**Background**

Beginners' drum kits are sold complete, and each needs a drummer's stool, called a throne. The player works pedals with both feet, so the stool carries nearly the whole body while it rocks and twists. It is packed with the kit, set up at home, and later carried to lessons and rehearsals.

**Goals**

- A backless, padded stool that a beginner can set up, adjust and fold by hand, without tools.
- The seat's height adjusts over at least 100 mm, in steps of 50 mm at most, and stays between 380 and 620 mm above the floor.
- The seat is 250 to 330 mm across, with at least 40 mm of padding.
- It suits players of up to 100 kg. It takes no permanent set under 1,600 N at the centre of the seat, or under 1,000 N acting 65 mm off centre at any height setting, and it doesn't tip under the second load.
- The feet stay within a circle of 650 mm, clear of pedals and stands.
- With the seat off, the rest folds to fit a cylinder 550 mm long and 120 mm across.
- A pair of ordinary 5B drumsticks ships with the stool.

**Constraints**

- Volume is 50,000 a year.
- This is the cheapest class of product, so cost decides wherever safety doesn't.
- Mass is 3.5 kg at most, without the sticks.
- Seats in this trade are swapped between stands on an upright of 7/8 inch (22.2 mm) diameter. This seat and stand must allow the same.
- It is used indoors, on carpet and on hard, slightly uneven floors, which it mustn't scratch. It meets sweat, damp rehearsal rooms and car boots.
- Processes and suppliers are open.

**Design reasoning**

**What the sitter does to it**

Two load cases matter. The first is 1,600 N straight down. The second is 1,000 N acting 65 mm off centre, which puts 1,000 × 65 = 65,000 N mm of bending into whatever holds the seat up.

Three legs stand firm on an uneven floor, where four would rock. The price is tipping between two feet: that edge lies at only half the radius of the feet. I put the soles' flats about 262 to 270 mm from the axis, so the edge is 131 mm out, twice the 65 mm asked. The rim of a 290 mm seat is 145 mm out, so a whole weight on the rim can tip the stool. Feet at the full 650 mm allowed would move the edge out to only 151 mm, and the post's lean at full height could use up the 6 mm by which that clears the rim. That risk stays open. Stools are commonly tested with the load 60 mm inside the rim, which here is 85 mm out and well within the edge, but the buyer must be asked if that will do. A 250 mm seat would bring the rim in to 125 mm, inside the edge before any lean.

**Holding the height**

The 22.2 mm upright is given, so it becomes a post that slides in an outer tube. A friction clamp is tempting. But an M8 wing nut at 3.5 N m pulls about 3.5 / (0.2 × 0.008) = 2,200 N, and two faces at a friction of 0.15 then hold 660 N against the 1,600 N needed. A threaded spindle would hold, but it needs a long screw and a large nut to give a fineness that nobody asked for. So I use a cross bolt and four holes at 40 mm pitch: seat heights of 440, 480, 520 and 560 mm.

The bolt is M8 with a plain 8 mm shank. In double shear 1,600 N makes 16 MPa. The shank reaches 0.7 mm into the tube's far wall, where bearing is 800 / (8 × 0.7) = 143 MPa. A square neck stops it turning. The neck is 1.1 mm long in a 1.3 mm wall, so the head seats on the tube, and tightening springs the walls in to take up the post's play.

The post is S355 tube with a 2.5 mm wall. With a hole at the most stressed fibres, the section keeps about 3,600 mm⁴: 65,000 × 10.25 / 3,600 is 185 MPa, and direct load brings it to about 193 MPa. A 1.5 mm wall would give about 270 MPa before any peak at the hole's edge. At full height 91 mm of post stays in the tube, so the side forces are 65,000 / 91 = 710 N.

The outer tube is 25.4 × 1.3 mm. Its bore clears the post by 0.6 mm, and only the top 25 mm is swaged in, to 0.3 mm of play. That guides the post where it matters and lets ordinary welded tube do the rest.

**Legs that fold round the column**

Each leg hangs from a fixed upper collar. A brace ties it to a lower collar that slides, so one movement folds all three legs. At 1,600 N each foot carries 533 N. About the hip, 533 × 238 / 185 gives 686 N of tension in the brace, and the leg takes about 860 N of compression. The off-centre load puts at most 500 N on one foot, so the central load governs the legs.

A single straight bar of 15 × 3 mm, 273 mm between pivots, would buckle at about 920 N. That is no margin. I use two such bars per leg, straddling the collar's lug and the brace, which also puts the rivets in double shear. When folded, the bars must pass the lower collar's ears, so they are cranked apart, until their centre lines are about 18 mm from the leg's middle plane. The crank costs stress: 430 N × 14.3 mm / 22.5 mm³ is 273 MPa if the ends turn freely, and more as the bar bows. The rivets hold the ends square, and I estimate 200 to 240 MPa, still to be worked out with the joints' play and then tested. Free ends would let the bars bow past yield, so they may have to be thicker.

The tube rests on the upper collar by a bead folded out of its own wall, 33 mm across, so nothing is welded to it. A pip in the tube keys into one collar segment against turning and dropping. Each collar is three pressed segments of 2 mm strip, riveted at their ears.

With the legs spread, a yoke round the lower collar lands on a stop rivet. Each brace then rises outward by 0.7°, so its pull lifts the collar slightly: 3 × 686 × sin 0.7° = 25 N. The leg lock easily holds that: 2.5 N m thrusts with about 2,100 N, and two faces then grip with 630 N. Its M6 wing screw, in a nut welded to the yoke, pushes the collar against one side of the tube and pulls the yoke against the other. If the player forgets it, the collar rises about 2.5 mm, the braces come level and the lift ends. A bought spring sleeve inside backs the thin tube where the lock squeezes, and it also stops a dropped post.

**The seat**

A 12 mm plywood board carries 51 mm of moulded polyurethane foam under 1 mm vinyl. Below it, a die-cast aluminium bracket spreads the post's load over a 120 mm ribbed plate. Its socket is 33 mm deep with a 22.5 mm bore. The seat's wing screw enters a groove in the post, so the seat can't lift off. The screw is long enough for its wings to turn 11 mm outside the bracket's rim, within finger reach.

**Making 50,000 a year**

At this volume dies pay for themselves. Segments, yoke, bars and braces are stamped. Bent parts use S355 in its cold-forming grade, because the segments and the yoke are bent to a radius equal to their thickness; the flat braces are S235. Both tubes are sawn and drilled in jigs, and the outer one is also punched, beaded and swaged. The board is routed, and the vinyl is die-cut and sewn. The height bolt and screw studs are cold headed with rolled threads. The wing nut and wing heads are die-cast zinc, which needs draft and a parting line in the plane of the wings. The feet are moulded EPDM with a side core for their sockets. Bright steel is chromed before riveting, so that riveted joints don't trap plating liquid. The sticks are turned maple, 15 × 406 mm. I buy rivets, washers, T-nuts, bracket screws, staples, the weld nut, the sleeve and the post's plug.

**Putting it together**

The lower segments are riveted into a ring with the braces, and the yoke goes over them. The sleeve goes into the tube, the ring slides up, and the stop rivet is set. The upper segments close round the tube under the bead, and the leg bars are riveted on. Feet, lock screw, post and height bolt follow. The seat is built separately: T-nuts, foam, sewn cover, staples, then bracket. It drops on last, and its wing screw follows.

**Check against the brief**

- Height: met, 120 mm of travel (at least 100) in 40 mm steps (at most 50), from 440 to 560 mm (380 to 620).
- Seat: met, 290 mm across (250 to 330) with 51 mm of foam (at least 40).
- Foot circle: met, about 570 mm over the toes (at most 650).
- Folded size: met, about 480 mm long (at most 550) with the post in its lowest setting, and about 95 mm across (at most 120).
- Setting up and folding by hand: no tools are needed, since three wing fittings do it all; the effort is to be tested.
- Exchange of seats: met, with a 22.2 mm post and a 22.5 mm socket. The thinnest post in an oversize socket may have 0.5 mm of play.
- Tipping at 65 mm off centre: met, with the edge at 131 mm.
- Mass: about 3 kg by estimate, to be weighed.
- No set under 1,600 N, or under 1,000 N off centre: to be tested. The nominal stresses are below yield if the rivets hold the leg bars' ends square, but the edges of the post's holes come close to it. At full height the root of the bead may peak near 420 MPa, above the 355 MPa of S355. Cold working isn't shown to cover that: the folded wall's yield must be measured, or the wall thickened.
- Players of up to 100 kg, rocking and twisting: not shown. Fatigue at the post's holes, the bead and the leg cranks has to be worked out.
- Uneven floors: met, since three feet always stand.
- Floor marking and damp: to be tested. Rubber feet and plated steel are the provision.
- Sticks: met, one pair of 5B.
- Cost: not costed; parts and tooling must be priced before release.

The leg lock has a limit too. Above about 3 N m I expect the yoke to take a slight set. That stays open until the yoke is made thicker or the screw's wings smaller.

design.py (build123d, millimetres) builds the pieces and their assembly, and ends with product, the parts list, where each made piece names the folder of its shop programs.

FILE: design.py
"""Drum throne: padded seat, pinned post, folding tripod of doubled bars, and a pair of sticks."""
from math import acos, asin, atan2, cos, degrees, hypot, radians, sin, sqrt, tan

from build123d import *


# Column; heights are from the floor, turns are about the column from +x
TUBE_D, TUBE_L, TUBE_Z = 25.4, 261, 27
TUBE_WALL = 1.3  # welded tube, smooth inside: its bore clears the post by 0.6, and by 0.1 at the limits of the stock
GUIDE_D, GUIDE_L, GUIDE_RUN_OUT = 25.1, 25, 8  # the mouth is swaged down on a mandrel, to 0.3 of play
BEAD_D, BEAD_H, LIP_R = 33, 2 * TUBE_WALL, 1
PIP_D, PIP_H, PIP_BORE, PIP_HOLE = 6, 1.8, 4, 6.2  # plunged out of the wall into the upper collar
POST_D = 22.2  # the standard 7/8 inch throne post
POST_WALL = 2.5  # bears a sitter off centre at its holes
POST_L, POST_CHAMFER = 295, 0.5  # 91 of it stay in the tube at full height
PLUG_D, PLUG_H, PLUG_L, PLUG_STEM_D, PLUG_BORE = 22, 3, 12, 15, 12
PLUG_RIBS, PLUG_RIB_D, PLUG_RIB_T = 3, 18, 0.8  # the ribs fold over in the bore
GROOVE_W, GROOVE_DEPTH = 5, 0.6  # takes the seat screw's tip
HOLE_D, HOLE_PITCH, HOLES_ABOVE = 8.5, 40, 2
HOLES_BELOW = 1  # seat heights of 440, 480, 520 and 560
BOLT_Z, BOLT_TURN = 274.5, -30
BOLT_HEAD_D, BOLT_HEAD_H = 17, 5
BOLT_D, BOLT_PITCH, BOLT_BLANK_D = 8, 1.25, 7.2  # M8, rolled
BOLT_L, SHANK_L = 44, 24.5  # the plain shank bears in both walls of the tube
BOLT_THREAD_AT = SHANK_L + BOLT_PITCH
NECK_W, NECK_L, NECK_ROLL = 8.2, 1.1, 45  # the square neck keys into the tube's wall and ends within it
WASHER_D, WASHER_BORE, WASHER_T = 16, 8.4, 1.6  # ISO 7089 M8
WAVE_T = 0.5  # DIN 137 M8, against shaking loose
STOP_HEAD_D, STOP_HEAD_H = 8, 3.5
STOP_TAIL_D, STOP_TAIL_H = 7.5, 2.5

# Collars and lock yoke
UPPER_Z, LOWER_Z, COLLAR_H, PIVOT_R = 235, 50, 20, 28
SHEET_T, BEND_R, BEND_FLAT = 2, 2, 2.1
UPPER_EAR, LOWER_EAR = (36, 7.5, 10), (37.5, 9.5, 0)  # reach from the axis, corner radius, taper
SLIDE_BORE = TUBE_D + 0.6  # room for the stock's scatter, and for plating
YOKE_R, YOKE_H, YOKE_REACH, YOKE_T = 19, 33, 28, 3
YOKE_WEB_W, YOKE_NECK_AT, YOKE_BEND_R = 24, 17, 3
NUT_W, NUT_H, NUT_FLANGE_D, NUT_FLANGE_T = 10, 7, 18.5, 2  # DIN 977 M6
YOKE_Z = LOWER_Z - COLLAR_H / 2 - YOKE_T + YOKE_H / 2
LINER_Z, LINER_TURN = YOKE_Z - YOKE_H / 2, 45
LINER_L, LINER_WALL, LINER_SLOT = 32, 2, 5  # DIN 7346 23 x 32, sprung into the bore
STOP_Z = YOKE_Z - YOKE_H / 2 - STOP_HEAD_D / 2

# Legs and braces
LEG_TURNS = (60, 180, 300)
PIP_TURN = (LEG_TURNS[0] + LEG_TURNS[1]) / 2
LEG_L, BRACE_L = 273, 203  # between rivets
TOE_L = 44  # from the lower rivet to the centre of the round end in the foot
BARBS_AT, BARB_L, BARB_DEPTH, BARB_R = (12, 3), 7, 1.2, 0.5  # from that centre; they keep the foot on
BAR_W, BAR_T, BAR_BEND_R = 15, 3, 6
HIP, KNEE, SHIN, ANKLE = 25, 51, 243, 257  # the bends, from the top rivet
KNEE_OUT, SHIN_OUT = 18, 7.5  # the crank, from the leg's middle plane
KNEE_RISE, ANKLE_RISE = 5.5, 2.5  # the bow, from the line between the rivets
PLAY = 0.2  # on each side of a riveted joint, kept by the rivet's shoulder
RIVET_HEAD_D, RIVET_HEAD_H = 10, 2
RIVET_ROLL_D, RIVET_ROLL_H, RIVET_BORE = 6.5, 1, 2.8
RIVET_D, RIVET_HOLE, TENON_D, TENON_HOLE = 5, 5.2, 4, 4.1
LUG_GAP, FORK_GAP = SHEET_T + PLAY, BAR_T / 2 + PLAY
SPAN = UPPER_Z - LOWER_Z
SPREAD = degrees(acos((LEG_L**2 + SPAN**2 - BRACE_L**2) / (2 * LEG_L * SPAN)))  # a leg from the upright
JOINT_R, JOINT_Z = PIVOT_R + LEG_L * sin(radians(SPREAD)), UPPER_Z - LEG_L * cos(radians(SPREAD))
BRACE_SLOPE = degrees(asin((JOINT_Z - LOWER_Z) / BRACE_L))
TOE_IN = degrees(atan2(ANKLE_RISE, LEG_L - ANKLE))
BAR_LINE = [(0, 0), (KNEE, KNEE_RISE), (ANKLE, ANKLE_RISE), (LEG_L + TOE_L * cos(radians(TOE_IN)), -TOE_L * sin(radians(TOE_IN)))]
CRANK_LINE = [(-BAR_W, LUG_GAP + BAR_T / 2), (HIP, LUG_GAP + BAR_T / 2), (KNEE, KNEE_OUT), (SHIN, SHIN_OUT),
              (ANKLE, FORK_GAP + BAR_T / 2), (LEG_L + TOE_L + BAR_W, FORK_GAP + BAR_T / 2)]

# Feet; points run outward from the mouth's centre and up from the floor
MOUTH_AT, MOUTH_H, MOUTH_W, CUFF_L = 16.5, 20.5, 14.5, 7
FOOT_OUTLINE = [(-4.5, 27), (9, 9.5), (14.5, 0), (33, 0), (40, 7), (44, 8.5), (14.5, 41)]
FOOT_W, SPINE_W = 20, 3.5
SOLE_W, SOLE_H, SOLE_R, SOLE_EDGE_R = 17, 6.5, 11, 3
SLEEVE_H, SLEEVE_W, SLEEVE_R = 18.5, 13, 3
FLUTES, FLUTE_W, FLUTE_PITCH, FLUTE_SLOPE, FLUTES_AT = 4, 5, 7, 16, (12, 25.5)
FOOT_GRIP = 0.6  # the sockets are this much smaller than the bars
TOE_SLOPE = 90 - SPREAD + TOE_IN
MOUTH_R = JOINT_R + MOUTH_AT * cos(radians(TOE_SLOPE))
MOUTH = Location((0, JOINT_Z - MOUTH_AT * sin(radians(TOE_SLOPE))), -TOE_SLOPE)  # its x runs down the bars

# Wing nut and wing screws
HUB_D, HUB_L, WING_T = 12, 17, 3.5
HUB_FACE_D = 11  # bears on the washers
WING_OUTLINE = [(0, 6.5), (21, 12.5), (21, 22), (8.5, 22), (5, 13), (0, 13)]
HEAD_D, HEAD_L = 8.5, 15
HEAD_SPAN, HEAD_WING_AT, HEAD_WING_W, HEAD_WING_T, HEAD_WING_R = 33, 4.5, 8.5, 3, 6
CORNER_R, EDGE_R, HUB_DRAFT = 1.5, 0.8, 2
NUT_ROLL, LOCK_SCREW_ROLL, SEAT_SCREW_ROLL = 12, -50, -48  # as tightened
SCREW_D, SCREW_PITCH, SCREW_L, SCREW_HOLE = 6, 1, 16, 6.6
TIP_D, TIP_L, KNURL_D, KNURL_L = 4, 2, 5.4, 11
THREAD_FROM, THREAD_TO = TIP_L + (SCREW_D - TIP_D) / 2, SCREW_L - SCREW_PITCH
SEAT_SCREW_L, SEAT_NECK_L = 56, 3  # M8; its wings turn 11 outside the bracket's rim
SEAT_THREAD_FROM, SEAT_THREAD_TO = TIP_L + (BOLT_D - TIP_D) / 2, 25

# Seat; its heights are from the board's underside
SEAT_Z, SEAT_D, SEAT_H = 456, 290, 64
CROWN_AT, CROWN_R, SHOULDER_R, BOARD_EDGE_R = 95, 320, 11, 5
SEAM_H, SEAM_TURN, SEAM_LAP, BAND_ARC = 50, -99, 24, 353
STITCHES, STITCH_DROP, STITCH_L, THREAD_D = 200, 7, 3, 0.5
VINYL_T, SKIRT, WRAP = 1, 12, 22  # the skirt is the seam allowance of top and band
BOARD_T, BOARD_HOLE, VENTS, VENT_R = 12, 7.4, 4, 90
CLOTH_D, CLOTH_HOLE, CLOTH_T = 276, 121, 0.5
STAPLES, STAPLE_R, STAPLE_W, STAPLE_L, STAPLE_WIRE = 50, 131, 12.8, 10, (0.65, 0.95)  # type 80
TEE_D, TEE_L, TEE_FLANGE_D, TEE_FLANGE_T = 7.5, 9, 19, 1.3
BOARD_R, TOP_R = SEAT_D / 2 - VINYL_T, SEAT_D / 2 - 2 * VINYL_T
STAPLE_Z = -VINYL_T - 0.8 * CLOTH_T  # the crowns press into the cloth

# Seat bracket
SOCKET_D, BRACKET_H, BRACKET_TURN = 33, 37, 61
SOCKET_BORE, LEAD_IN = 22.5, 1  # for the 7/8 inch post
PLATE_D, PLATE_T, RIM_W, RIM_H, DRAFT = 120, 4, 3, 2, 1
RIBS, RIB_T, RIB_TURN = 4, 3.5, 45
RIB_OUTLINE = [(12, 0), (12, -34), (18, -28), (19, -23), (54, -3), (54, 0)]  # above its run-out
BOSS_D, BOSS_R, BOSS_DROP = 16, 27, 26.5  # leaves a thumb's room between the wing screw's hub and the seat
POCKET_R, POCKET_W, POCKET_H, POCKET_DRAFT = 19, 9, 19, 2.5  # cores out the boss
FIXINGS, FIXING_R, FIXING_DRAFT = 4, 47, 5  # the cored holes widen toward the ribbed side, where their pins draw
FIXING_L, FIXING_HEAD_D, FIXING_HEAD_H = 16, 12, 4.6  # ISO 7045 M6
LOCK_D, LOCK_BORE, LOCK_T = 11.8, 6.4, 1.6  # DIN 127 M6
POST_Z = SEAT_Z - PLATE_T - POST_L
GROOVE_AT = SEAT_Z - BOSS_DROP - POST_Z
POST_HOLES = [BOLT_Z - POST_Z + n * HOLE_PITCH for n in range(-HOLES_BELOW, HOLES_ABOVE + 1)]

# Sticks, size 5B
STICK_D, STICK_L, BUTT_R = 15, 406, 4
TAPER_L, TAPER_R = 80, 700
BALL_D, STICK_NECK_D, STICK_NECK_R = 11, 6.5, 1.5
STICK_TURN = 118.5
STICK_PLACES = [(-211, 22), (-198, 6.5)]  # the butt from the seat's centre, along the stick and to its side

UP, DOWN = (Align.CENTER, Align.CENTER, Align.MIN), (Align.CENTER, Align.CENTER, Align.MAX)


def tube_holes(bolt_at):
    """For the height bolt, square under its head, and for the stop rivet."""
    with BuildPart() as holes:
        with Locations(Plane.YZ):
            with Locations((0, bolt_at)):
                Cylinder(HOLE_D / 2, 2 * TUBE_D)
                Box(HOLE_D, HOLE_D, TUBE_D, rotation=(0, 0, NECK_ROLL), align=UP)
            with Locations((0, STOP_Z - TUBE_Z)):
                Cylinder(RIVET_HOLE / 2, TUBE_D, align=UP)
    return holes.part


def make_outer_tube():
    """Its mouth guides the post; its bead, a fold of the wall pressed shut, sets the load down on the upper collar."""
    r, guide_at = TUBE_D / 2, TUBE_L - GUIDE_L
    outside = [(r, 0), (r, guide_at - GUIDE_RUN_OUT), (GUIDE_D / 2, guide_at), (GUIDE_D / 2, TUBE_L)]
    with BuildPart() as tube:
        with BuildSketch(Plane.XZ) as section:
            with Locations((0, UPPER_Z + (COLLAR_H + BEAD_H) / 2 - TUBE_Z)):
                SlotOverall(BEAD_D, BEAD_H)  # drawn without the crease between its two plies
            split(bisect_by=Plane.YZ.offset(r))
            Polygon(*outside, *[(x - TUBE_WALL, z) for x, z in outside[::-1]], align=None)
            fillet(section.vertices().sort_by_distance(outside[-1])[0], LIP_R)
        revolve()
        with Locations(radial(PIP_TURN - BOLT_TURN, r + PIP_H, UPPER_Z - TUBE_Z)):
            Cylinder(PIP_D / 2, PIP_H + TUBE_WALL / 2, align=DOWN)
            Hole(PIP_BORE / 2, r)
        add(tube_holes(BOLT_Z - TUBE_Z), mode=Mode.SUBTRACT)
    return tube.part


def make_post():
    with BuildPart() as post:
        with BuildSketch(Plane.XZ) as section:
            with Locations((POST_D / 2, 0)):
                Rectangle(POST_WALL, POST_L, align=(Align.MAX, Align.MIN))
            chamfer(section.vertices(), POST_CHAMFER)
            with Locations((POST_D / 2, GROOVE_AT)):
                Rectangle(2 * GROOVE_DEPTH, GROOVE_W, mode=Mode.SUBTRACT)
        revolve()
        with Locations(Plane.YZ), Locations([(0, z) for z in POST_HOLES]):
            Hole(HOLE_D / 2)
    return post.part


def segment_shape(bore, gap, reach):
    """A collar segment's straight ear length, the angle of its ear bends and the angle of its saddle."""
    centre = bore / 2 + SHEET_T + BEND_R
    distance, side = hypot(centre, BEND_FLAT), gap + SHEET_T + BEND_R
    lost = degrees(asin(side / distance) + atan2(BEND_FLAT, centre))
    return reach - sqrt(distance**2 - side**2), 90 - lost, 120 - 2 * lost


def collar_segment(bore, gap, far_hole, reach, corner, taper):
    """A third of a collar: a saddle with an ear along +x and another 120 degrees on."""
    ear, bend, saddle = segment_shape(bore, gap, reach)
    ears = Plane.XZ, Plane.XZ.rotated((0, 0, 120))
    with BuildPart() as segment:
        with BuildSketch():
            with BuildLine():
                path = PolarLine((reach, gap + SHEET_T / 2), ear, 180)
                for radius, angle, flat in ((BEND_R, -bend, BEND_FLAT), (bore / 2, saddle, BEND_FLAT), (BEND_R, -bend, ear)):
                    path = JernArc(path @ 1, path % 1, radius + SHEET_T / 2, angle)
                    path = PolarLine(path @ 1, flat, direction=path % 1)
            trace(line_width=SHEET_T)
        extrude(amount=COLLAR_H / 2, both=True)
        if taper:
            with BuildSketch(*ears):
                edge = COLLAR_H / 2
                Polygon((reach - ear, edge), (reach, edge - ear * tan(radians(taper))), (reach, edge), align=None)
                mirror(about=Plane.XZ)
            extrude(amount=gap + SHEET_T, both=True, mode=Mode.SUBTRACT)
        fillet(segment.edges().filter_by(Plane.XY).filter_by(lambda e: hypot(e.center().X, e.center().Y) > reach), corner)
        for plane, d in zip(ears, (RIVET_HOLE, far_hole)):
            with Locations(plane), Locations((PIVOT_R, 0)):
                Hole(d / 2, gap + SHEET_T)
    return segment.part


def make_upper_segment():
    """The ears of two neighbours are riveted together as the lug between a leg's bars; the legs' thrust seats it on the tube."""
    return collar_segment(TUBE_D, 0, RIVET_HOLE, *UPPER_EAR)


def make_keyed_segment():
    # The rear upper segment: the tube's pip in its hole keeps the collar from turning and from sliding down
    with BuildPart() as segment:
        add(make_upper_segment())
        with Locations(radial(PIP_TURN - LEG_TURNS[0], TUBE_D / 2, 0)):
            Hole(PIP_HOLE / 2)
    return segment.part


def make_lower_segment():
    """The ears of two neighbours make the fork for a brace."""
    return collar_segment(SLIDE_BORE, FORK_GAP, TENON_HOLE, *LOWER_EAR)


def yoke_flank():
    """The ends of the straight edge from the yoke's eye to its neck."""
    x, y = YOKE_NECK_AT, YOKE_WEB_W / 2
    touch = atan2(y, x) + acos(YOKE_R / hypot(x, y))
    return (YOKE_R * cos(touch), YOKE_R * sin(touch)), (x, y)


def make_lock_yoke():
    """Its screw pushes the lower collar against one side of the tube, and pulls its two eyes against the other."""
    with BuildPart() as yoke:
        with BuildSketch(Plane.XZ):
            with BuildLine():
                x, z = YOKE_REACH - YOKE_T / 2, (YOKE_H - YOKE_T) / 2
                FilletPolyline((-x, z), (x, z), (x, -z), (-x, -z), radius=YOKE_BEND_R + YOKE_T / 2)
            trace(line_width=YOKE_T)
        extrude(amount=YOKE_REACH, both=True)
        with BuildSketch():
            Circle(YOKE_R)
            side = [*yoke_flank(), (YOKE_REACH, YOKE_WEB_W / 2)]
            Polygon(*[(x, -y) for x, y in side], *side[::-1], align=None)
            Circle(SLIDE_BORE / 2, mode=Mode.SUBTRACT)
        extrude(amount=YOKE_H, both=True, mode=Mode.INTERSECT)
        with Locations(Plane.YZ):
            Hole(SCREW_HOLE / 2)
    return yoke.part


def barb_notches():
    """The corners of the notches in a toe's upper edge, from the centre of its round end."""
    edge = BAR_W / 2
    return [[(-at - BARB_L, edge), (-at, edge - BARB_DEPTH), (-at, edge)] for at in BARBS_AT]


def make_right_leg_bar():
    """Bowed on edge, and cranked cold to pass the lower collar when folded; its rivets hold its ends square under load."""
    with BuildSketch() as notches:
        for corners in barb_notches():
            Polygon(*corners, align=None)
        fillet(notches.vertices().group_by(Axis.Y)[0], BARB_R)
        mirror(about=Plane.XZ)
    with BuildPart() as bar:
        with BuildSketch(Plane.XZ):
            with BuildLine():
                FilletPolyline(CRANK_LINE, radius=BAR_BEND_R + BAR_T / 2)
            trace(line_width=BAR_T)
        extrude(amount=2 * BAR_W, both=True)
        with BuildSketch():
            with BuildLine():
                Polyline(BAR_LINE)
                offset(amount=BAR_W / 2)
            make_face()
            with Locations(Location(BAR_LINE[-1], -TOE_IN)):
                add(notches.sketch, mode=Mode.SUBTRACT)
        extrude(amount=2 * KNEE_OUT, mode=Mode.INTERSECT)
        with Locations((0, 0), (LEG_L, 0)):
            Hole(TENON_HOLE / 2)
    return bar.part


def make_left_leg_bar():
    """It lies under the rivets' heads, on their shoulders."""
    with BuildPart() as bar:
        mirror(make_right_leg_bar(), Plane.XY)
        with Locations((0, 0), (LEG_L, 0)):
            Hole(RIVET_HOLE / 2)
    return bar.part


def make_brace():
    with BuildPart() as brace:
        with BuildSketch():
            SlotCenterPoint((BRACE_L / 2, 0), (0, 0), BAR_W)
        extrude(amount=BAR_T / 2, both=True)
        with Locations((0, 0), (BRACE_L, 0)):
            Hole(RIVET_HOLE / 2)
    return brace.part


def foot_sockets():
    with BuildPart() as sockets:
        with BuildSketch(*[Plane(MOUTH).offset(side * (FORK_GAP + BAR_T / 2)) for side in (1, -1)]):
            SlotCenterToCenter(2 * (TOE_L - MOUTH_AT), BAR_W - FOOT_GRIP)
            split(bisect_by=Plane.YZ)
        extrude(amount=(BAR_T - FOOT_GRIP) / 2, both=True)
    return sockets.part


def make_foot():
    """A boot, fluted down to its spine and to the sleeve round the bars; x runs outward, y up from the floor."""
    front, back = [(MOUTH * Pos(0, y)).position for y in (MOUTH_H / 2, -MOUTH_H / 2)]
    with BuildPart() as foot:
        with BuildSketch() as side:
            Polygon(back, *FOOT_OUTLINE, front, align=None)
            fillet(side.vertices().filter_by(lambda v: v.Y > SOLE_H), EDGE_R)
            fillet(side.vertices().group_by(Axis.Y)[0], SOLE_R)
        extrude(amount=FOOT_W, both=True)
        with BuildSketch(Plane.ZY) as end:
            half = [(SOLE_W / 2, 0), (SOLE_W / 2, SOLE_H - 1), (FOOT_W / 2, SOLE_H + 1), (MOUTH_W / 2, front.Y)]
            Polygon(*half, *[(-x, y) for x, y in half[::-1]], align=None)
            levels = end.vertices().group_by(Axis.Y)
            fillet(levels[0] + levels[-1], SOLE_EDGE_R)
        extrude(amount=3 * FOOT_W, both=True, mode=Mode.INTERSECT)
        with BuildSketch(Plane.XY.offset(SPINE_W / 2), Plane.XY.offset(-SPINE_W / 2 - FOOT_W)):
            with Locations(Location(FLUTES_AT, FLUTE_SLOPE)), GridLocations(0, FLUTE_PITCH, 1, FLUTES):
                Rectangle(4 * FOOT_W, FLUTE_W)
            with Locations(MOUTH):
                Rectangle(2 * CUFF_L, 4 * FOOT_W, mode=Mode.SUBTRACT)
        extrude(amount=FOOT_W, mode=Mode.SUBTRACT)
        with BuildSketch(Plane(MOUTH * Plane.YZ.location).offset(CUFF_L / 2)):
            RectangleRounded(SLEEVE_H, SLEEVE_W, SLEEVE_R)
        extrude(amount=TOE_L - MOUTH_AT + BAR_W / 2)
        add(foot_sockets(), mode=Mode.SUBTRACT)
    return foot.part


def wing_hub(d, length, face):
    """A round hub on a flat face; beyond that face its ends are coned for draft."""
    slope = tan(radians(HUB_DRAFT))
    with BuildPart() as hub:
        with BuildSketch(Plane.XZ) as section:
            Polygon((0, 0), (face / 2, 0), (d / 2, (d - face) / 2 * slope), (d / 2, length - d / 2 * slope), (0, length), align=None)
            fillet(section.vertices().group_by(Axis.X)[-1], EDGE_R / 2)
        revolve()
    return hub.part


def make_wing_nut(tapped=True):
    with BuildPart() as nut:
        with BuildSketch(Plane.XZ) as wings:
            Polygon(*WING_OUTLINE, align=None)
            mirror(about=Plane.YZ)
            fillet(wings.vertices().filter_by(lambda v: abs(v.X) > HUB_D / 2), CORNER_R)
        extrude(amount=WING_T / 2, both=True)
        fillet(nut.edges().filter_by(Plane.XZ), EDGE_R)
        add(wing_hub(HUB_D, HUB_L, HUB_FACE_D))
        fillet(nut.edges(Select.NEW), EDGE_R / 2)
        if tapped:
            Hole(BOLT_D / 2)
    return nut.part


def make_stud():
    """M6 with a dog point at the origin; its knurled end is cast into the wing head."""
    r, end = SCREW_D / 2, SCREW_L + KNURL_L
    with BuildPart() as stud:
        with BuildSketch(Plane.XZ):
            Polygon((0, 0), (TIP_D / 2, 0), (TIP_D / 2, TIP_L), (r, THREAD_FROM), (r, THREAD_TO),
                    (KNURL_D / 2, THREAD_TO), (KNURL_D / 2, end), (0, end), align=None)
        revolve()
    return stud.part


def make_seat_stud():
    """M8 with the same dog point, necked down to the same knurl."""
    r, shank, end = BOLT_D / 2, BOLT_BLANK_D / 2, SEAT_SCREW_L + KNURL_L
    with BuildPart() as stud:
        with BuildSketch(Plane.XZ):
            Polygon((0, 0), (TIP_D / 2, 0), (TIP_D / 2, TIP_L), (r, SEAT_THREAD_FROM), (r, SEAT_THREAD_TO), (shank, SEAT_THREAD_TO),
                    (shank, SEAT_SCREW_L - SEAT_NECK_L), (KNURL_D / 2, SEAT_SCREW_L - SCREW_PITCH), (KNURL_D / 2, end), (0, end), align=None)
        revolve()
    return stud.part


def make_height_bolt():
    """Head and washer bear on the outer tube, and spring its walls in against the post."""
    r = BOLT_D / 2
    with BuildPart() as bolt:
        with BuildSketch(Plane.XZ) as section:
            Polygon((0, 0), (0, -BOLT_L), (r, -BOLT_L), (r, -BOLT_THREAD_AT), (BOLT_BLANK_D / 2, -BOLT_THREAD_AT), (r, -SHANK_L), (r, 0),
                    align=None)
            chamfer(section.vertices().sort_by_distance((r, -BOLT_L))[0], BOLT_PITCH / 2)
        revolve()
        Box(NECK_W, NECK_W, NECK_L, align=DOWN)
        add(dome(BOLT_HEAD_D, BOLT_HEAD_H))
    return bolt.part

def make_wing_head():
    with BuildPart() as head:
        with BuildSketch(Plane.XZ) as wings:
            with Locations((0, HEAD_WING_AT)):
                Rectangle(HEAD_SPAN, HEAD_WING_W, align=(Align.CENTER, Align.MIN))
            fillet(wings.vertices().group_by(Axis.Y)[-1], HEAD_WING_R)
            fillet(wings.vertices().group_by(Axis.Y)[0], CORNER_R)
        extrude(amount=HEAD_WING_T / 2, both=True)
        fillet(head.edges().filter_by(Plane.XZ), EDGE_R)
        add(wing_hub(HEAD_D, HEAD_L, KNURL_D))
        fillet(head.edges(Select.NEW), EDGE_R / 2)
        Hole(KNURL_D / 2, KNURL_L)
    return head.part


def bracket_rib():
    depth = -min(z for _, z in RIB_OUTLINE)
    with BuildPart() as rib:
        with BuildSketch(Plane.YZ), Locations((0, -depth)):
            Trapezoid(RIB_T + 2 * depth * tan(radians(DRAFT)), depth, 90 + DRAFT, align=(Align.CENTER, Align.MIN))
        extrude(amount=PLATE_D / 2)
        with BuildSketch(Plane.XZ):
            Polygon(*RIB_OUTLINE, align=None)
        extrude(amount=PLATE_D / 2, both=True, mode=Mode.INTERSECT)
    return rib.part


def make_seat_bracket(machined=True):
    """A ribbed die casting; the face that bears on the board is z = 0, and the post bears on the socket's floor."""
    slope, r, rim = tan(radians(DRAFT)), PLATE_D / 2, PLATE_T + RIM_H
    with BuildPart() as boss:
        with BuildSketch(Plane.YZ):
            with BuildLine():
                saddle = CenterArc((0, -BOSS_DROP), BOSS_D / 2, 180 + DRAFT, 180 - 2 * DRAFT)
                root = (saddle @ 1).X - (saddle @ 1).Y * slope
                Polyline(saddle @ 1, (root, 0), (-root, 0), saddle @ 0)
            make_face()
        extrude(amount=r)
        split(bisect_by=Plane((BOSS_R, 0, -BOSS_DROP), z_dir=(-1, 0, slope)))
    with BuildPart() as bracket:
        with BuildSketch(Plane.XZ) as section:
            Polygon((0, 0), (0, -BRACKET_H), (SOCKET_D / 2, -BRACKET_H), (SOCKET_D / 2 + (BRACKET_H - PLATE_T) * slope, -PLATE_T),
                    (r - RIM_W - RIM_H, -PLATE_T), (r - RIM_W, -rim), (r - rim * slope, -rim), (r, 0), align=None)
            fillet(section.vertices().filter_by(lambda v: v.X > 0 > v.Y), CORNER_R)
        revolve()
        add([boss.part, *PolarLocations(0, RIBS, RIB_TURN) * bracket_rib()])
        fillet(bracket.edges(Select.NEW).filter_by(lambda e: e.center().Z < 0), EDGE_R)
        with BuildSketch(), Locations((POCKET_R, 0)):
            RectangleRounded(POCKET_W, POCKET_W, POCKET_W / 4)
        extrude(amount=-POCKET_H, taper=POCKET_DRAFT, mode=Mode.SUBTRACT)
        fillet(bracket.edges(Select.LAST).group_by(Axis.Z)[0], EDGE_R)
        with PolarLocations(FIXING_R, FIXINGS):
            Cone(SCREW_HOLE / 2 + PLATE_T * tan(radians(FIXING_DRAFT)), SCREW_HOLE / 2, PLATE_T, align=DOWN, mode=Mode.SUBTRACT)
        with Locations((0, 0, -BRACKET_H)):
            Cone(SOCKET_BORE / 2 + LEAD_IN, SOCKET_BORE / 2 - LEAD_IN, 2 * LEAD_IN, align=UP, mode=Mode.SUBTRACT)
        if machined:
            with Locations((0, 0, -BRACKET_H)):
                Hole(SOCKET_BORE / 2, BRACKET_H - PLATE_T)
            with Locations(Plane.YZ.offset(BOSS_R)), Locations((0, -BOSS_DROP)):
                Hole(BOLT_D / 2, BOSS_R)
    return bracket.part


def make_board():
    with BuildPart() as board:
        Cylinder(BOARD_R, BOARD_T, align=UP)
        fillet(board.edges().sort_by(Axis.Z)[0], BOARD_EDGE_R)
        with PolarLocations(FIXING_R, FIXINGS):
            Hole(BOARD_HOLE / 2)
        with PolarLocations(VENT_R, VENTS):
            Hole(BOARD_HOLE / 2)
    return board.part


def pad(inset, bottom, flare=0):
    """The seat's shape, level in the middle and crowned toward the rim, inset from the outside of the cover top and cut off at a height."""
    r, crown = TOP_R - inset, CROWN_R - inset
    top, edge = (CROWN_AT, SEAT_H - inset), (r, SEAT_H - CROWN_R + sqrt(crown**2 - (r - CROWN_AT)**2))
    with BuildPart() as shape:
        with BuildSketch(Plane.XZ) as section:
            with BuildLine():
                Polyline(top, (0, SEAT_H - inset), (0, bottom), (r + flare, bottom), edge)
                RadiusArc(top, edge, crown)
            make_face()
            fillet(section.vertices().sort_by_distance(edge)[0], SHOULDER_R - inset)
        revolve()
    return shape.part


def make_cushion():
    return pad(VINYL_T, BOARD_T, flare=2 * VINYL_T)  # the flare is its draft


def make_cover_top():
    """A flat disc, drawn as it lies when sewn to the band and stretched over the pad."""
    with BuildPart() as top:
        add(pad(0, SEAM_H - SKIRT))
        add(pad(VINYL_T, 0), mode=Mode.SUBTRACT)
    return top.part


def make_cover_band():
    """A ring with one end lapped over the other: turned in at the seam, pulled under the board and pierced by the staples."""
    with BuildPart() as band:
        with BuildSketch(Plane.XZ) as section:
            with BuildLine():
                r, z = BOARD_R + VINYL_T / 2, -VINYL_T / 2
                FilletPolyline((r, SEAM_H), (r, z), (BOARD_R - WRAP, z), radius=BOARD_EDGE_R + VINYL_T / 2)
            trace(line_width=VINYL_T)
            with Locations((BOARD_R, SEAM_H)):
                Rectangle(VINYL_T, SKIRT, align=Align.MAX)
            fillet(section.vertices().group_by(Axis.Y)[-1], 0.9 * VINYL_T)
        revolve(revolution_arc=BAND_ARC)
        extrude(section.sketch, SEAM_LAP, dir=(0, -1, 0))
        with Locations((0, 0, STAPLE_Z)), PolarLocations(STAPLE_R, STAPLES):
            add(make_staple(), mode=Mode.SUBTRACT)
    return band.part


def make_dust_cloth():
    with BuildPart() as cloth:
        Cylinder(CLOTH_D / 2, CLOTH_T, align=DOWN)
        Hole(CLOTH_HOLE / 2)
    return cloth.part


def stick_section():
    shoulder = (STICK_D / 2, STICK_L - TAPER_L)
    neck = (STICK_NECK_D / 2, STICK_L - BALL_D / 2 - sqrt(BALL_D**2 - STICK_NECK_D**2) / 2)
    with BuildSketch() as section:
        with BuildLine():
            Polyline((0, STICK_L), (0, 0), (STICK_D / 2, 0), shoulder)
            RadiusArc(shoulder, neck, -TAPER_R)
            RadiusArc(neck, (0, STICK_L), -BALL_D / 2)
        make_face()
        fillet(section.vertices().sort_by_distance((STICK_D / 2, 0))[0], BUTT_R)
        fillet(section.vertices().sort_by_distance(neck)[0], STICK_NECK_R)
    return section.sketch


def make_drumstick():
    with BuildPart() as stick:
        revolve(Plane.XZ * stick_section())
    return stick.part


# Bought parts

def dome(d, height):
    with BuildPart() as head:
        with BuildSketch(Plane.XZ):
            with BuildLine():
                rim = Polyline((0, height), (0, 0), (d / 2, 0), (d / 2, height / 5))
                TangentArc(rim @ 0, rim @ 1, tangent=(1, 0))
            make_face()
        revolve()
    return head.part


def make_rivet(gap, plate):
    """A shoulder rivet through two plates at +-gap: its tail is rolled over the far one, which it holds against the shoulder."""
    grip = 2 * (gap + plate)
    with BuildPart() as rivet:
        Cylinder(TENON_D / 2, grip)
        with Locations((0, 0, grip / 2)):
            Cylinder(RIVET_D / 2, grip - plate, align=DOWN)
            add(dome(RIVET_HEAD_D, RIVET_HEAD_H))
        with Locations((0, 0, -grip / 2)):
            Cylinder(RIVET_ROLL_D / 2, RIVET_ROLL_H, align=DOWN)
            Hole(RIVET_BORE / 2, RIVET_ROLL_H)
        fillet(rivet.edges().group_by(Axis.Z)[0], EDGE_R)
    return rivet.part


def pan_head(d, height):
    with BuildPart() as head:
        Cylinder(d / 2, height, align=UP)
        fillet(head.edges().sort_by(Axis.Z)[-1], height / 2)
    return head.part


def make_stop_rivet():
    """Its tail is upset against the bore, on a horn in the tube's open end."""
    with BuildPart() as rivet:
        Cylinder(STOP_TAIL_D / 2, TUBE_WALL + STOP_TAIL_H, align=DOWN)
        with Locations((0, 0, -TUBE_D / 2)):
            Cylinder(TUBE_D / 2 - TUBE_WALL, TUBE_D, rotation=(0, 90, 0), mode=Mode.INTERSECT)
        Cylinder(RIVET_D / 2, TUBE_WALL + STOP_TAIL_H, align=DOWN)
        add(pan_head(STOP_HEAD_D, STOP_HEAD_H))
    return rivet.part


def make_tube_liner():
    # Backs the thin wall where the leg lock squeezes it, and stops an unbolted seat 46 above the tube's mouth
    bore = TUBE_D / 2 - TUBE_WALL
    with BuildPart() as liner:
        Cylinder(bore, LINER_L, align=UP)
        chamfer(liner.edges().filter_by(GeomType.CIRCLE), LINER_WALL / 2)
        Hole(bore - LINER_WALL)
        Box(bore, LINER_SLOT, LINER_L, align=(Align.MIN, Align.CENTER, Align.MIN), mode=Mode.SUBTRACT)
    return liner.part


def make_bracket_screw():
    with BuildPart() as screw:
        Cylinder(SCREW_D / 2, FIXING_L, align=DOWN)
        add(pan_head(FIXING_HEAD_D, FIXING_HEAD_H))
        with Locations((0, 0, FIXING_HEAD_H)), PolarLocations(0, 2, 0, 180):
            Box(SCREW_D, SCREW_D / 5, FIXING_HEAD_H, mode=Mode.SUBTRACT)
    return screw.part


def make_washer(d, bore, thickness):
    # Spring washers are drawn pressed flat, as plain rings
    with BuildPart() as washer:
        Cylinder(d / 2, thickness, align=UP)
        Hole(bore / 2)
    return washer.part


def make_weld_nut():
    with BuildPart() as nut:
        with BuildSketch():
            RegularPolygon(NUT_W / 2, 6, major_radius=False)
        extrude(amount=-NUT_H)
        Cylinder(NUT_FLANGE_D / 2, NUT_FLANGE_T, align=DOWN)
        Hole(SCREW_D / 2)
    return nut.part


def make_post_plug():
    with BuildPart() as plug:
        Cylinder(PLUG_STEM_D / 2, PLUG_L, align=UP)
        with Locations([(0, 0, PLUG_L * (n + 1) / (PLUG_RIBS + 1)) for n in range(PLUG_RIBS)]):
            Cylinder(PLUG_RIB_D / 2, PLUG_RIB_T)
        Hole(PLUG_BORE / 2)
        Cylinder(PLUG_D / 2, PLUG_H, align=DOWN)
        fillet(plug.edges().sort_by(Axis.Z)[0], CORNER_R)
    return plug.part


def make_tee_nut():
    # Drawn without its prongs
    with BuildPart() as nut:
        Cylinder(TEE_FLANGE_D / 2, TEE_FLANGE_T, align=UP)
        Cylinder(TEE_D / 2, TEE_L, align=DOWN)
        Hole(SCREW_D / 2)
    return nut.part


def make_staple():
    thick, wide = STAPLE_WIRE
    with BuildPart() as staple:
        with Locations((0, 0, -thick)):
            Box(wide, STAPLE_W, STAPLE_L, align=UP)
        Box(wide, STAPLE_W - 2 * thick, STAPLE_L, align=UP, mode=Mode.SUBTRACT)
    return staple.part


def stitch_row(r, arc):
    # Only the thread that lies on the outside is drawn
    with BuildPart() as thread:
        with BuildSketch(Plane.XZ), Locations((r, 0)):
            Rectangle(THREAD_D / 5, THREAD_D, align=(Align.MIN, Align.CENTER))
        revolve(revolution_arc=arc)
        with PolarLocations(r + 0.6 * THREAD_D, STITCHES, arc / STITCHES / 2, arc):
            Box(THREAD_D, STITCH_L, THREAD_D)
    return thread.part


def make_seam_stitch():
    """Joins top and band face to face, a skirt's width from their cut edges; it shows in the crease once the cover is turned."""
    return stitch_row(TOP_R, BAND_ARC)


def make_topstitch():
    """Holds both seam allowances down behind the band."""
    with BuildPart() as thread:
        add(stitch_row(SEAT_D / 2, 360 - degrees(SEAM_LAP / BOARD_R)))
        with BuildSketch(Plane.YZ.offset(SEAT_D / 2)):  # across the lap, and down its edge
            Rectangle(SEAM_LAP, THREAD_D, align=(Align.MAX, Align.CENTER))
            with Locations((-SEAM_LAP, STITCH_DROP - VINYL_T)):
                Rectangle(2 * THREAD_D, SEAM_H - VINYL_T - BOARD_EDGE_R, align=(Align.MIN, Align.MAX))
        extrude(amount=THREAD_D / 2)
    return thread.part


def radial(turn, r, z, roll=0):
    """A place at a radius and height whose z points away from the column."""
    return Rot(0, 0, turn) * Pos(r, 0, z) * Rot(0, 90, 0) * Rot(0, 0, roll)


def pivot(turn, r, z, slope=0):
    """A place in a leg's plane whose x points outward at a slope, and whose z lies along the rivets."""
    return Rot(0, 0, turn) * Pos(r, 0, z) * Rot(90, 0, slope)


def on_seat(along, aside):
    """A stick's place on the seat."""
    return Rot(0, 0, STICK_TURN) * Pos(0, aside) * radial(0, along, SEAT_Z + SEAT_H + STICK_D / 2)


if __name__ == "__main__":
    upper, lower, right_bar, left_bar = make_upper_segment(), make_lower_segment(), make_right_leg_bar(), make_left_leg_bar()
    brace, foot, wing_head, stick = make_brace(), make_foot(), make_wing_head(), make_drumstick()
    top_rivet, leg_rivet, fork_rivet = make_rivet(LUG_GAP, BAR_T), make_rivet(FORK_GAP, BAR_T), make_rivet(FORK_GAP, SHEET_T)
    tee_nut, staple, fixing, lock_washer = make_tee_nut(), make_staple(), make_bracket_screw(), make_washer(LOCK_D, LOCK_BORE, LOCK_T)

    flip = Rot(180, 0, 0)
    hips = [pivot(turn, PIVOT_R, UPPER_Z, SPREAD - 90) for turn in LEG_TURNS]
    forks = [pivot(turn, PIVOT_R, LOWER_Z, BRACE_SLOPE) for turn in LEG_TURNS]
    ankles = [pivot(turn, JOINT_R, JOINT_Z) for turn in LEG_TURNS]
    seat, seam = (Location((0, 0, SEAT_Z), turn) for turn in (BRACKET_TURN, SEAM_TURN))
    fixings = [seat * place for place in PolarLocations(FIXING_R, FIXINGS)]
    bolt = radial(BOLT_TURN, GUIDE_D / 2, BOLT_Z, NECK_ROLL)
    washer = radial(BOLT_TURN + 180, GUIDE_D / 2, BOLT_Z, NUT_ROLL)
    wing_nut = washer * Pos(0, 0, WASHER_T + WAVE_T)
    lock_screw = radial(0, SLIDE_BORE / 2 + SHEET_T, YOKE_Z, LOCK_SCREW_ROLL)
    seat_screw = radial(BRACKET_TURN, POST_D / 2 - GROOVE_DEPTH, SEAT_Z - BOSS_DROP, SEAT_SCREW_ROLL)

    assembly = Compound(children=[
        Location((0, 0, TUBE_Z), BOLT_TURN) * make_outer_tube(),  # Outer tube
        Location((0, 0, LINER_Z), LINER_TURN) * make_tube_liner(),  # Tube liner
        Location((0, 0, UPPER_Z), LEG_TURNS[0]) * make_keyed_segment(),  # Keyed segment
        *[Location((0, 0, UPPER_Z), turn) * upper for turn in LEG_TURNS[1:]],  # Upper segment
        *[Location((0, 0, LOWER_Z), turn) * lower for turn in LEG_TURNS],  # Lower segment
        Pos(0, 0, YOKE_Z) * make_lock_yoke(),  # Lock yoke
        radial(0, YOKE_REACH - YOKE_T, YOKE_Z) * make_weld_nut(),  # Weld nut
        radial(BOLT_TURN, TUBE_D / 2, STOP_Z) * make_stop_rivet(),  # Stop rivet
        *[place * right_bar for place in hips],  # Right leg bar
        *[place * left_bar for place in hips],  # Left leg bar
        *[place * brace for place in forks],  # Brace
        *[place * flip * top_rivet for place in hips],  # Top rivet
        *[place * flip * leg_rivet for place in ankles],  # Leg rivet
        *[place * flip * fork_rivet for place in forks],  # Fork rivet
        *[pivot(turn, MOUTH_R, 0) * foot for turn in LEG_TURNS],  # Foot
        Location((0, 0, POST_Z), BOLT_TURN) * make_post(),  # Post
        Pos(0, 0, POST_Z) * make_post_plug(),  # Post plug
        bolt * make_height_bolt(),  # Height bolt
        washer * make_washer(WASHER_D, WASHER_BORE, WASHER_T),  # Washer
        washer * Pos(0, 0, WASHER_T) * make_washer(WASHER_D, WASHER_BORE, WAVE_T),  # Wave washer
        wing_nut * make_wing_nut(),  # Wing nut
        lock_screw * make_stud(),  # Stud
        lock_screw * Pos(0, 0, SCREW_L) * wing_head,  # Wing head-1
        seat_screw * make_seat_stud(),  # Seat stud
        seat_screw * Pos(0, 0, SEAT_SCREW_L) * wing_head,  # Wing head-2
        seat * make_seat_bracket(),  # Seat bracket
        seat * make_board(),  # Board
        *[place * Pos(0, 0, BOARD_T) * tee_nut for place in fixings],  # Tee nut
        *[place * Pos(0, 0, -PLATE_T) * flip * lock_washer for place in fixings],  # Lock washer
        *[place * Pos(0, 0, -PLATE_T - LOCK_T) * flip * fixing for place in fixings],  # Bracket screw
        seat * make_cushion(),  # Cushion
        seat * make_cover_top(),  # Cover top
        seam * make_cover_band(),  # Cover band
        seam * Pos(0, 0, SEAM_H) * make_seam_stitch(),  # Seam stitch
        seam * Pos(0, 0, SEAM_H - STITCH_DROP) * make_topstitch(),  # Topstitch
        seat * Pos(0, 0, -VINYL_T) * make_dust_cloth(),  # Dust cloth
        *[seam * place * Pos(0, 0, STAPLE_Z) * staple for place in PolarLocations(STAPLE_R, STAPLES)],  # Staple
        *[on_seat(*place) * stick for place in STICK_PLACES],  # Drumstick
    ])

    def made(name, material, finish, **more):
        return {name: {"folder": name.lower().replace(" ", "_"), "material": material, "finish": finish, **more}}

    def steel(name, finish, **more):
        return {"bought": name, "material": "steel", "finish": finish, **more}

    def thread(male, d, pitch, start, end):
        return [{"male": male, "d": d, "pitch": pitch, "from": start, "to": end}]

    def way(place):
        return place.z_axis.direction

    def joint(name, kind, on, moves, place, **more):
        return {"name": name, "type": kind, "on": on, "moves": moves, "at": place.position, "axis": way(place), **more}

    def put(copies, side, travel):
        return {"put": copies, "from": side, "travel": travel}

    def every(name, count):
        return [f"{name}-{n + 1}" for n in range(count)]

    LEGS, ABOVE, BELOW = (1, 2, 3), [0, 0, 1], [0, 0, -1]
    BLACK_CHROME, BLACK_VINYL = "#343437 chrome", "#262628 plastic"
    FOLDED, SLACK, UNSCREWED, BOLT_OUT = -90 - BRACE_SLOPE, 360, 14 * 360, BOLT_L + 5
    POST_DOWN, POST_OUT = LINER_Z + LINER_L + PLUG_H - POST_Z, TUBE_Z + TUBE_L + PLUG_H - POST_Z
    FOLDING = {"after": {"leg lock": SLACK}, "lifted": True}
    RATED, PROOF, OFF_CENTRE = 1000, 1600, 65  # a sitter of 100 kg, the test load, and how far the sitter leans

    product = {
        "name": "Drum throne",
        "yearly": 50000,
        "pieces": {
            **made("Outer tube", "structural steel S355", "chrome"),
            **made("Post", "structural steel S355", "chrome"),
            **made("Upper segment", "structural steel S355", "chrome"),
            **made("Keyed segment", "structural steel S355", "chrome"),
            **made("Lower segment", "structural steel S355", "chrome"),
            **made("Lock yoke", "structural steel S355", "chrome"),
            **made("Right leg bar", "structural steel S355", "chrome"),
            **made("Left leg bar", "structural steel S355", "chrome"),
            **made("Brace", "mild steel S235", "chrome"),
            **made("Foot", "rubber EPDM", "black rubber"),  # 80 Shore A
            **made("Wing nut", "zinc", BLACK_CHROME, threads=thread(False, BOLT_D, BOLT_PITCH, [0, 0, 0], [0, 0, HUB_L])),
            **made("Wing head", "zinc", BLACK_CHROME),
            **made("Stud", "cold-heading steel C10C", "zinc steel",
                   threads=thread(True, SCREW_D, SCREW_PITCH, [0, 0, THREAD_FROM], [0, 0, THREAD_TO])),
            **made("Seat stud", "cold-heading steel C10C", "zinc steel",
                   threads=thread(True, BOLT_D, BOLT_PITCH, [0, 0, SEAT_THREAD_FROM], [0, 0, SEAT_THREAD_TO])),
            **made("Height bolt", "cold-heading steel C10C", "chrome",
                   threads=thread(True, BOLT_D, BOLT_PITCH, [0, 0, -BOLT_THREAD_AT], [0, 0, -BOLT_L])),
            **made("Seat bracket", "aluminium A380", "aluminium",
                   threads=thread(False, BOLT_D, BOLT_PITCH, [SOCKET_BORE / 2, 0, -BOSS_DROP], [BOSS_R, 0, -BOSS_DROP])),
            **made("Board", "plywood", "plywood"),
            **made("Cushion", "foam", "foam"),  # polyurethane of about 50 kg/m3
            **made("Cover top", "PVC", BLACK_VINYL, flexible=True, set=True),
            **made("Cover band", "PVC", BLACK_VINYL, flexible=True, set=True),
            **made("Dust cloth", "fabric", "black fabric"),
            **made("Drumstick", "maple", "maple"),
            "Washer": {"bought": "ISO7089 M8"},

            "Wave washer": {"bought": "DIN137 M8"},
            "Post plug": {"bought": "soft ribbed plug for 22 mm tube", "material": "TPE", "finish": "black plastic"},
            "Tube liner": steel("light slotted spring pin DIN 7346 23x32", "blackened steel"),
            "Weld nut": steel("flanged hexagon weld nut DIN 977 M6", "chrome",  # bought bare, plated with the yoke
                              threads=thread(False, SCREW_D, SCREW_PITCH, [0, 0, 0], [0, 0, -NUT_H])),
            "Stop rivet": steel("solid pan head rivet 5x7", "chrome", set=True),
            "Top rivet": steel("semi-tubular shoulder rivet, shoulder 5x7.4, tail 4x5.5", "chrome", set=True),
            "Leg rivet": steel("semi-tubular shoulder rivet, shoulder 5x6.4, tail 4x5.5", "chrome", set=True),
            "Fork rivet": steel("semi-tubular shoulder rivet, shoulder 5x5.4, tail 4x4.5", "chrome", set=True),
            "Tee nut": steel("four-prong T-nut M6x9", "zinc steel",
                             threads=thread(False, SCREW_D, SCREW_PITCH, [0, 0, TEE_FLANGE_T], [0, 0, -TEE_L])),
            "Bracket screw": {"bought": "ISO7045 M6x16"},
            "Lock washer": steel("spring lock washer DIN 127 M6", "zinc steel"),
            "Staple": steel("upholstery staple 12.8 x 10", "zinc steel"),
            "Seam stitch": {"bought": "polyester sewing thread", "material": "fabric", "finish": "black fabric"},
            "Topstitch": {"bought": "polyester topstitching thread", "material": "fabric", "finish": "black fabric"},
        },
        "bodies": {
            "frame": ["Outer tube-1", "Tube liner-1", "Keyed segment-1", *every("Upper segment", 2), "Stop rivet-1", "Washer-1", "Wave washer-1"],
            "collar": [*every("Lower segment", 3), *every("Fork rivet", 3), "Lock yoke-1", "Weld nut-1"],
            "lock screw": ["Stud-1", "Wing head-1"],
            **{f"leg {n}": [f"{name}-{n}" for name in ("Right leg bar", "Left leg bar", "Top rivet", "Leg rivet", "Foot")] for n in LEGS},
            **{f"brace {n}": [f"Brace-{n}"] for n in LEGS},
            "post": ["Post-1", "Post plug-1"],
            "bolt": ["Height bolt-1"],
            "wing nut": ["Wing nut-1"],
            "seat": ["Seat bracket-1", "Board-1", "Cushion-1", "Cover top-1", "Cover band-1", "Seam stitch-1", "Topstitch-1", "Dust cloth-1",
                     *every("Tee nut", FIXINGS), *every("Lock washer", FIXINGS), *every("Bracket screw", FIXINGS),
                     *every("Staple", STAPLES), *every("Drumstick", 2)],
            "seat screw": ["Seat stud-1", "Wing head-2"],
        },
        "joins": [
            ["Weld nut-1", "Lock yoke-1", "weld"],  # projection weld
            ["Tube liner-1", "Outer tube-1", "press"],  # the stop rivet's tail lies under it
            ["Stop rivet-1", "Outer tube-1", "stake"],
            ["Post plug-1", "Post-1", "press"],
            *[[f"{rivet} rivet-{n}", f"Right leg bar-{n}", "stake"] for rivet in ("Top", "Leg") for n in LEGS],
            *[[f"Fork rivet-{n % 3 + 1}", f"Lower segment-{n}", "stake"] for n in LEGS],
            *[[f"Foot-{n}", f"{side} leg bar-{n}", "press"] for side in ("Right", "Left") for n in LEGS],
            ["Wing head-1", "Stud-1", "overmould"],
            ["Wing head-2", "Seat stud-1", "overmould"],
            *[[copy, "Board-1", "press"] for copy in every("Tee nut", FIXINGS)],  # it is their prongs that grip
            ["Cushion-1", "Board-1", "glue"],
            *[["Seam stitch-1", ply, "sew"] for ply in ("Cover top-1", "Cover band-1")],  # the main seam runs through both
            ["Topstitch-1", "Cover band-1", "sew"],
            *[[copy, "Cover top-1", "rests"] for copy in every("Drumstick", 2)],
        ],
        "joints": [
            *[joint(f"hip {n}", "hinge", "frame", f"leg {n}", hips[n - 1], range=[-SPREAD, 0], **FOLDING) for n in LEGS],
            # The collar follows the fold, which ends as the feet come together
            # Collar, post and seat are drawn with their play, which tightening takes up
            joint("collar", "slide", "frame", "collar", Pos(0, 0, LOWER_Z), holds_by=["Lower segment-3", "Outer tube-1"]),
            joint("fold", "hinge", "collar", "brace 1", forks[0], range=[FOLDED, 0], **FOLDING),
            *[joint(f"fork {n}", "hinge", "collar", f"brace {n}", forks[n - 1], range=[FOLDED, 0], **FOLDING) for n in LEGS[1:]],
            joint("leg lock", "screw", "collar", "lock screw", lock_screw, pitch=SCREW_PITCH, range=[0, UNSCREWED], comes_out=True),
            joint("bolt", "slide", "frame", "bolt", bolt, range=[0, BOLT_OUT], comes_out=True, after={"wing nut": UNSCREWED}),
            joint("wing nut", "screw", "bolt", "wing nut", wing_nut, pitch=BOLT_PITCH, range=[0, UNSCREWED], comes_out=True),
            # The post slides all this way, but is held only where one of its four holes takes the bolt
            joint("height", "slide", "frame", "post", Pos(0, 0, BOLT_Z), range=[POST_DOWN, POST_OUT], comes_out=True,
                  after={"wing nut": UNSCREWED, "bolt": BOLT_OUT}, holds_by=["Height bolt-1", "Post-1"]),
            joint("seat", "turn-slide", "post", "seat", Pos(0, 0, SEAT_Z - BOSS_DROP), range=[0, BRACKET_H], comes_out=True,
                  lifts_off=True, after={"seat lock": SLACK}, holds_by=["Seat stud-1", "Post-1"]),
            joint("seat lock", "screw", "seat", "seat screw", seat_screw, pitch=BOLT_PITCH, range=[0, UNSCREWED], comes_out=True),
        ],
        "loops": [{"between": [f"brace {n}", f"leg {n}"], "at": place.position, "axis": way(place)} for n, place in zip(LEGS, ankles)],
        "stops": [
            {"joint": "fold", "at": 0, "between": ["Lock yoke-1", "Stop rivet-1"]},
            {"joint": "height", "at": POST_DOWN, "between": ["Post plug-1", "Tube liner-1"]},
        ],
        "order": [
            {"put": ["Outer tube-1"]},
            {"group": "yoke", "steps": [{"put": ["Lock yoke-1"]}, put(["Weld nut-1"], [0, 1, 0], 30)]},
            {"group": "collar", "steps": [
                {"put": every("Brace", 3)},
                *[put([f"Lower segment-{n}"], ABOVE, 30) for n in LEGS],
                *[put([f"Fork rivet-{n}"], -way(fork), 20) for n, fork in zip(LEGS, forks)],
                put(["@yoke"], way(lock_screw), 60)]},
            put(["Tube liner-1"], BELOW, 50),
            put(["@collar"], BELOW, 60),
            put(["Stop rivet-1"], way(bolt), 15),
            *[put([copy], way(radial(turn + 60, 0, 0)), 40) for copy, turn in zip(["Keyed segment-1", *every("Upper segment", 2)], LEG_TURNS)],
            *[step for n, hip in zip(LEGS, hips) for step in (
                put([f"Right leg bar-{n}"], way(hip), 10),
                put([f"Left leg bar-{n}"], -way(hip), 10),
                put([f"Top rivet-{n}", f"Leg rivet-{n}"], -way(hip), 20),
                put([f"Foot-{n}"], (hip * Rot(0, 0, -TOE_IN)).x_axis.direction, 45))],
            # Each head is cast round its stud, not pushed on
            *[{"group": f"wing screw {n}", "steps": [{"put": [stud]}, put([f"Wing head-{n}"], way(screw), 20)]}
              for n, stud, screw in ((1, "Stud-1", lock_screw), (2, "Seat stud-1", seat_screw))],
            put(["@wing screw 1"], way(lock_screw), 25),
            {"group": "post", "steps": [{"put": ["Post-1"]}, put(["Post plug-1"], BELOW, 20)]},
            put(["@post"], ABOVE, 160),
            put(["Height bolt-1"], way(bolt), BOLT_OUT),
            *[put([copy], way(wing_nut), 25) for copy in ("Washer-1", "Wave washer-1", "Wing nut-1")],
            {"group": "cover", "steps": [
                {"put": ["Cover top-1"]},
                put(["Cover band-1"], BELOW, 20),
                {"put": ["Seam stitch-1", "Topstitch-1"], "in_place": "threaded"}]},  # machine sewn
            {"group": "seat", "steps": [
                {"put": ["Board-1"]},
                put(every("Tee nut", FIXINGS), ABOVE, 15),
                put(["Cushion-1"], ABOVE, 20),
                put(["@cover"], ABOVE, 100),
                put(["Dust cloth-1"], BELOW, 20),
                put(every("Staple", STAPLES), BELOW, 15),
                put(["Seat bracket-1"], BELOW, 20),
                put(every("Lock washer", FIXINGS), BELOW, 25),
                put(every("Bracket screw", FIXINGS), BELOW, 25)]},
            put(["@seat"], ABOVE, 45),
            put(["@wing screw 2"], way(seat_screw), 55),
            *[put([copy], ABOVE, 30) for copy in every("Drumstick", 2)],
        ],
        "show": [
            {"move": {"wing nut": UNSCREWED}, "seconds": 0.6},
            {"move": {"bolt": BOLT_OUT}, "seconds": 0.4},
            {"move": {"height": -HOLES_ABOVE * HOLE_PITCH}, "seconds": 0.7},
            {"move": {"height": HOLES_BELOW * HOLE_PITCH}, "seconds": 0.8},
            {"move": {"bolt": 0}, "seconds": 0.4},
            {"move": {"wing nut": 0}, "seconds": 0.5},
            {"move": {"leg lock": SLACK}, "seconds": 0.3},
            {"move": {"fold": FOLDED + 4}, "seconds": 1.2},
            {"move": {"fold": 0}, "seconds": 1.2},
            {"move": {"leg lock": 0}, "seconds": 0.3},
        ],
        "carries": [{"on": ["Cover top-1"], "newtons": RATED}],
        "spec": {"grams": 3000,
                 "loads": [{"on": "Cover top-1", "newtons": PROOF, "way": BELOW, "at": [0, 0, SEAT_Z + SEAT_H]},
                           {"on": "Cover top-1", "newtons": RATED, "way": BELOW, "at": [-OFF_CENTRE, 0, SEAT_Z + SEAT_H]},
                           {"joint": "wing nut", "newton_metres": 3.5},
                           *[{"joint": lock, "newton_metres": 2.5} for lock in ("leg lock", "seat lock")]],
                 "work": [{"drive": "fold", "by": "hand", "out": "collar", "travel": 115}]},
    }
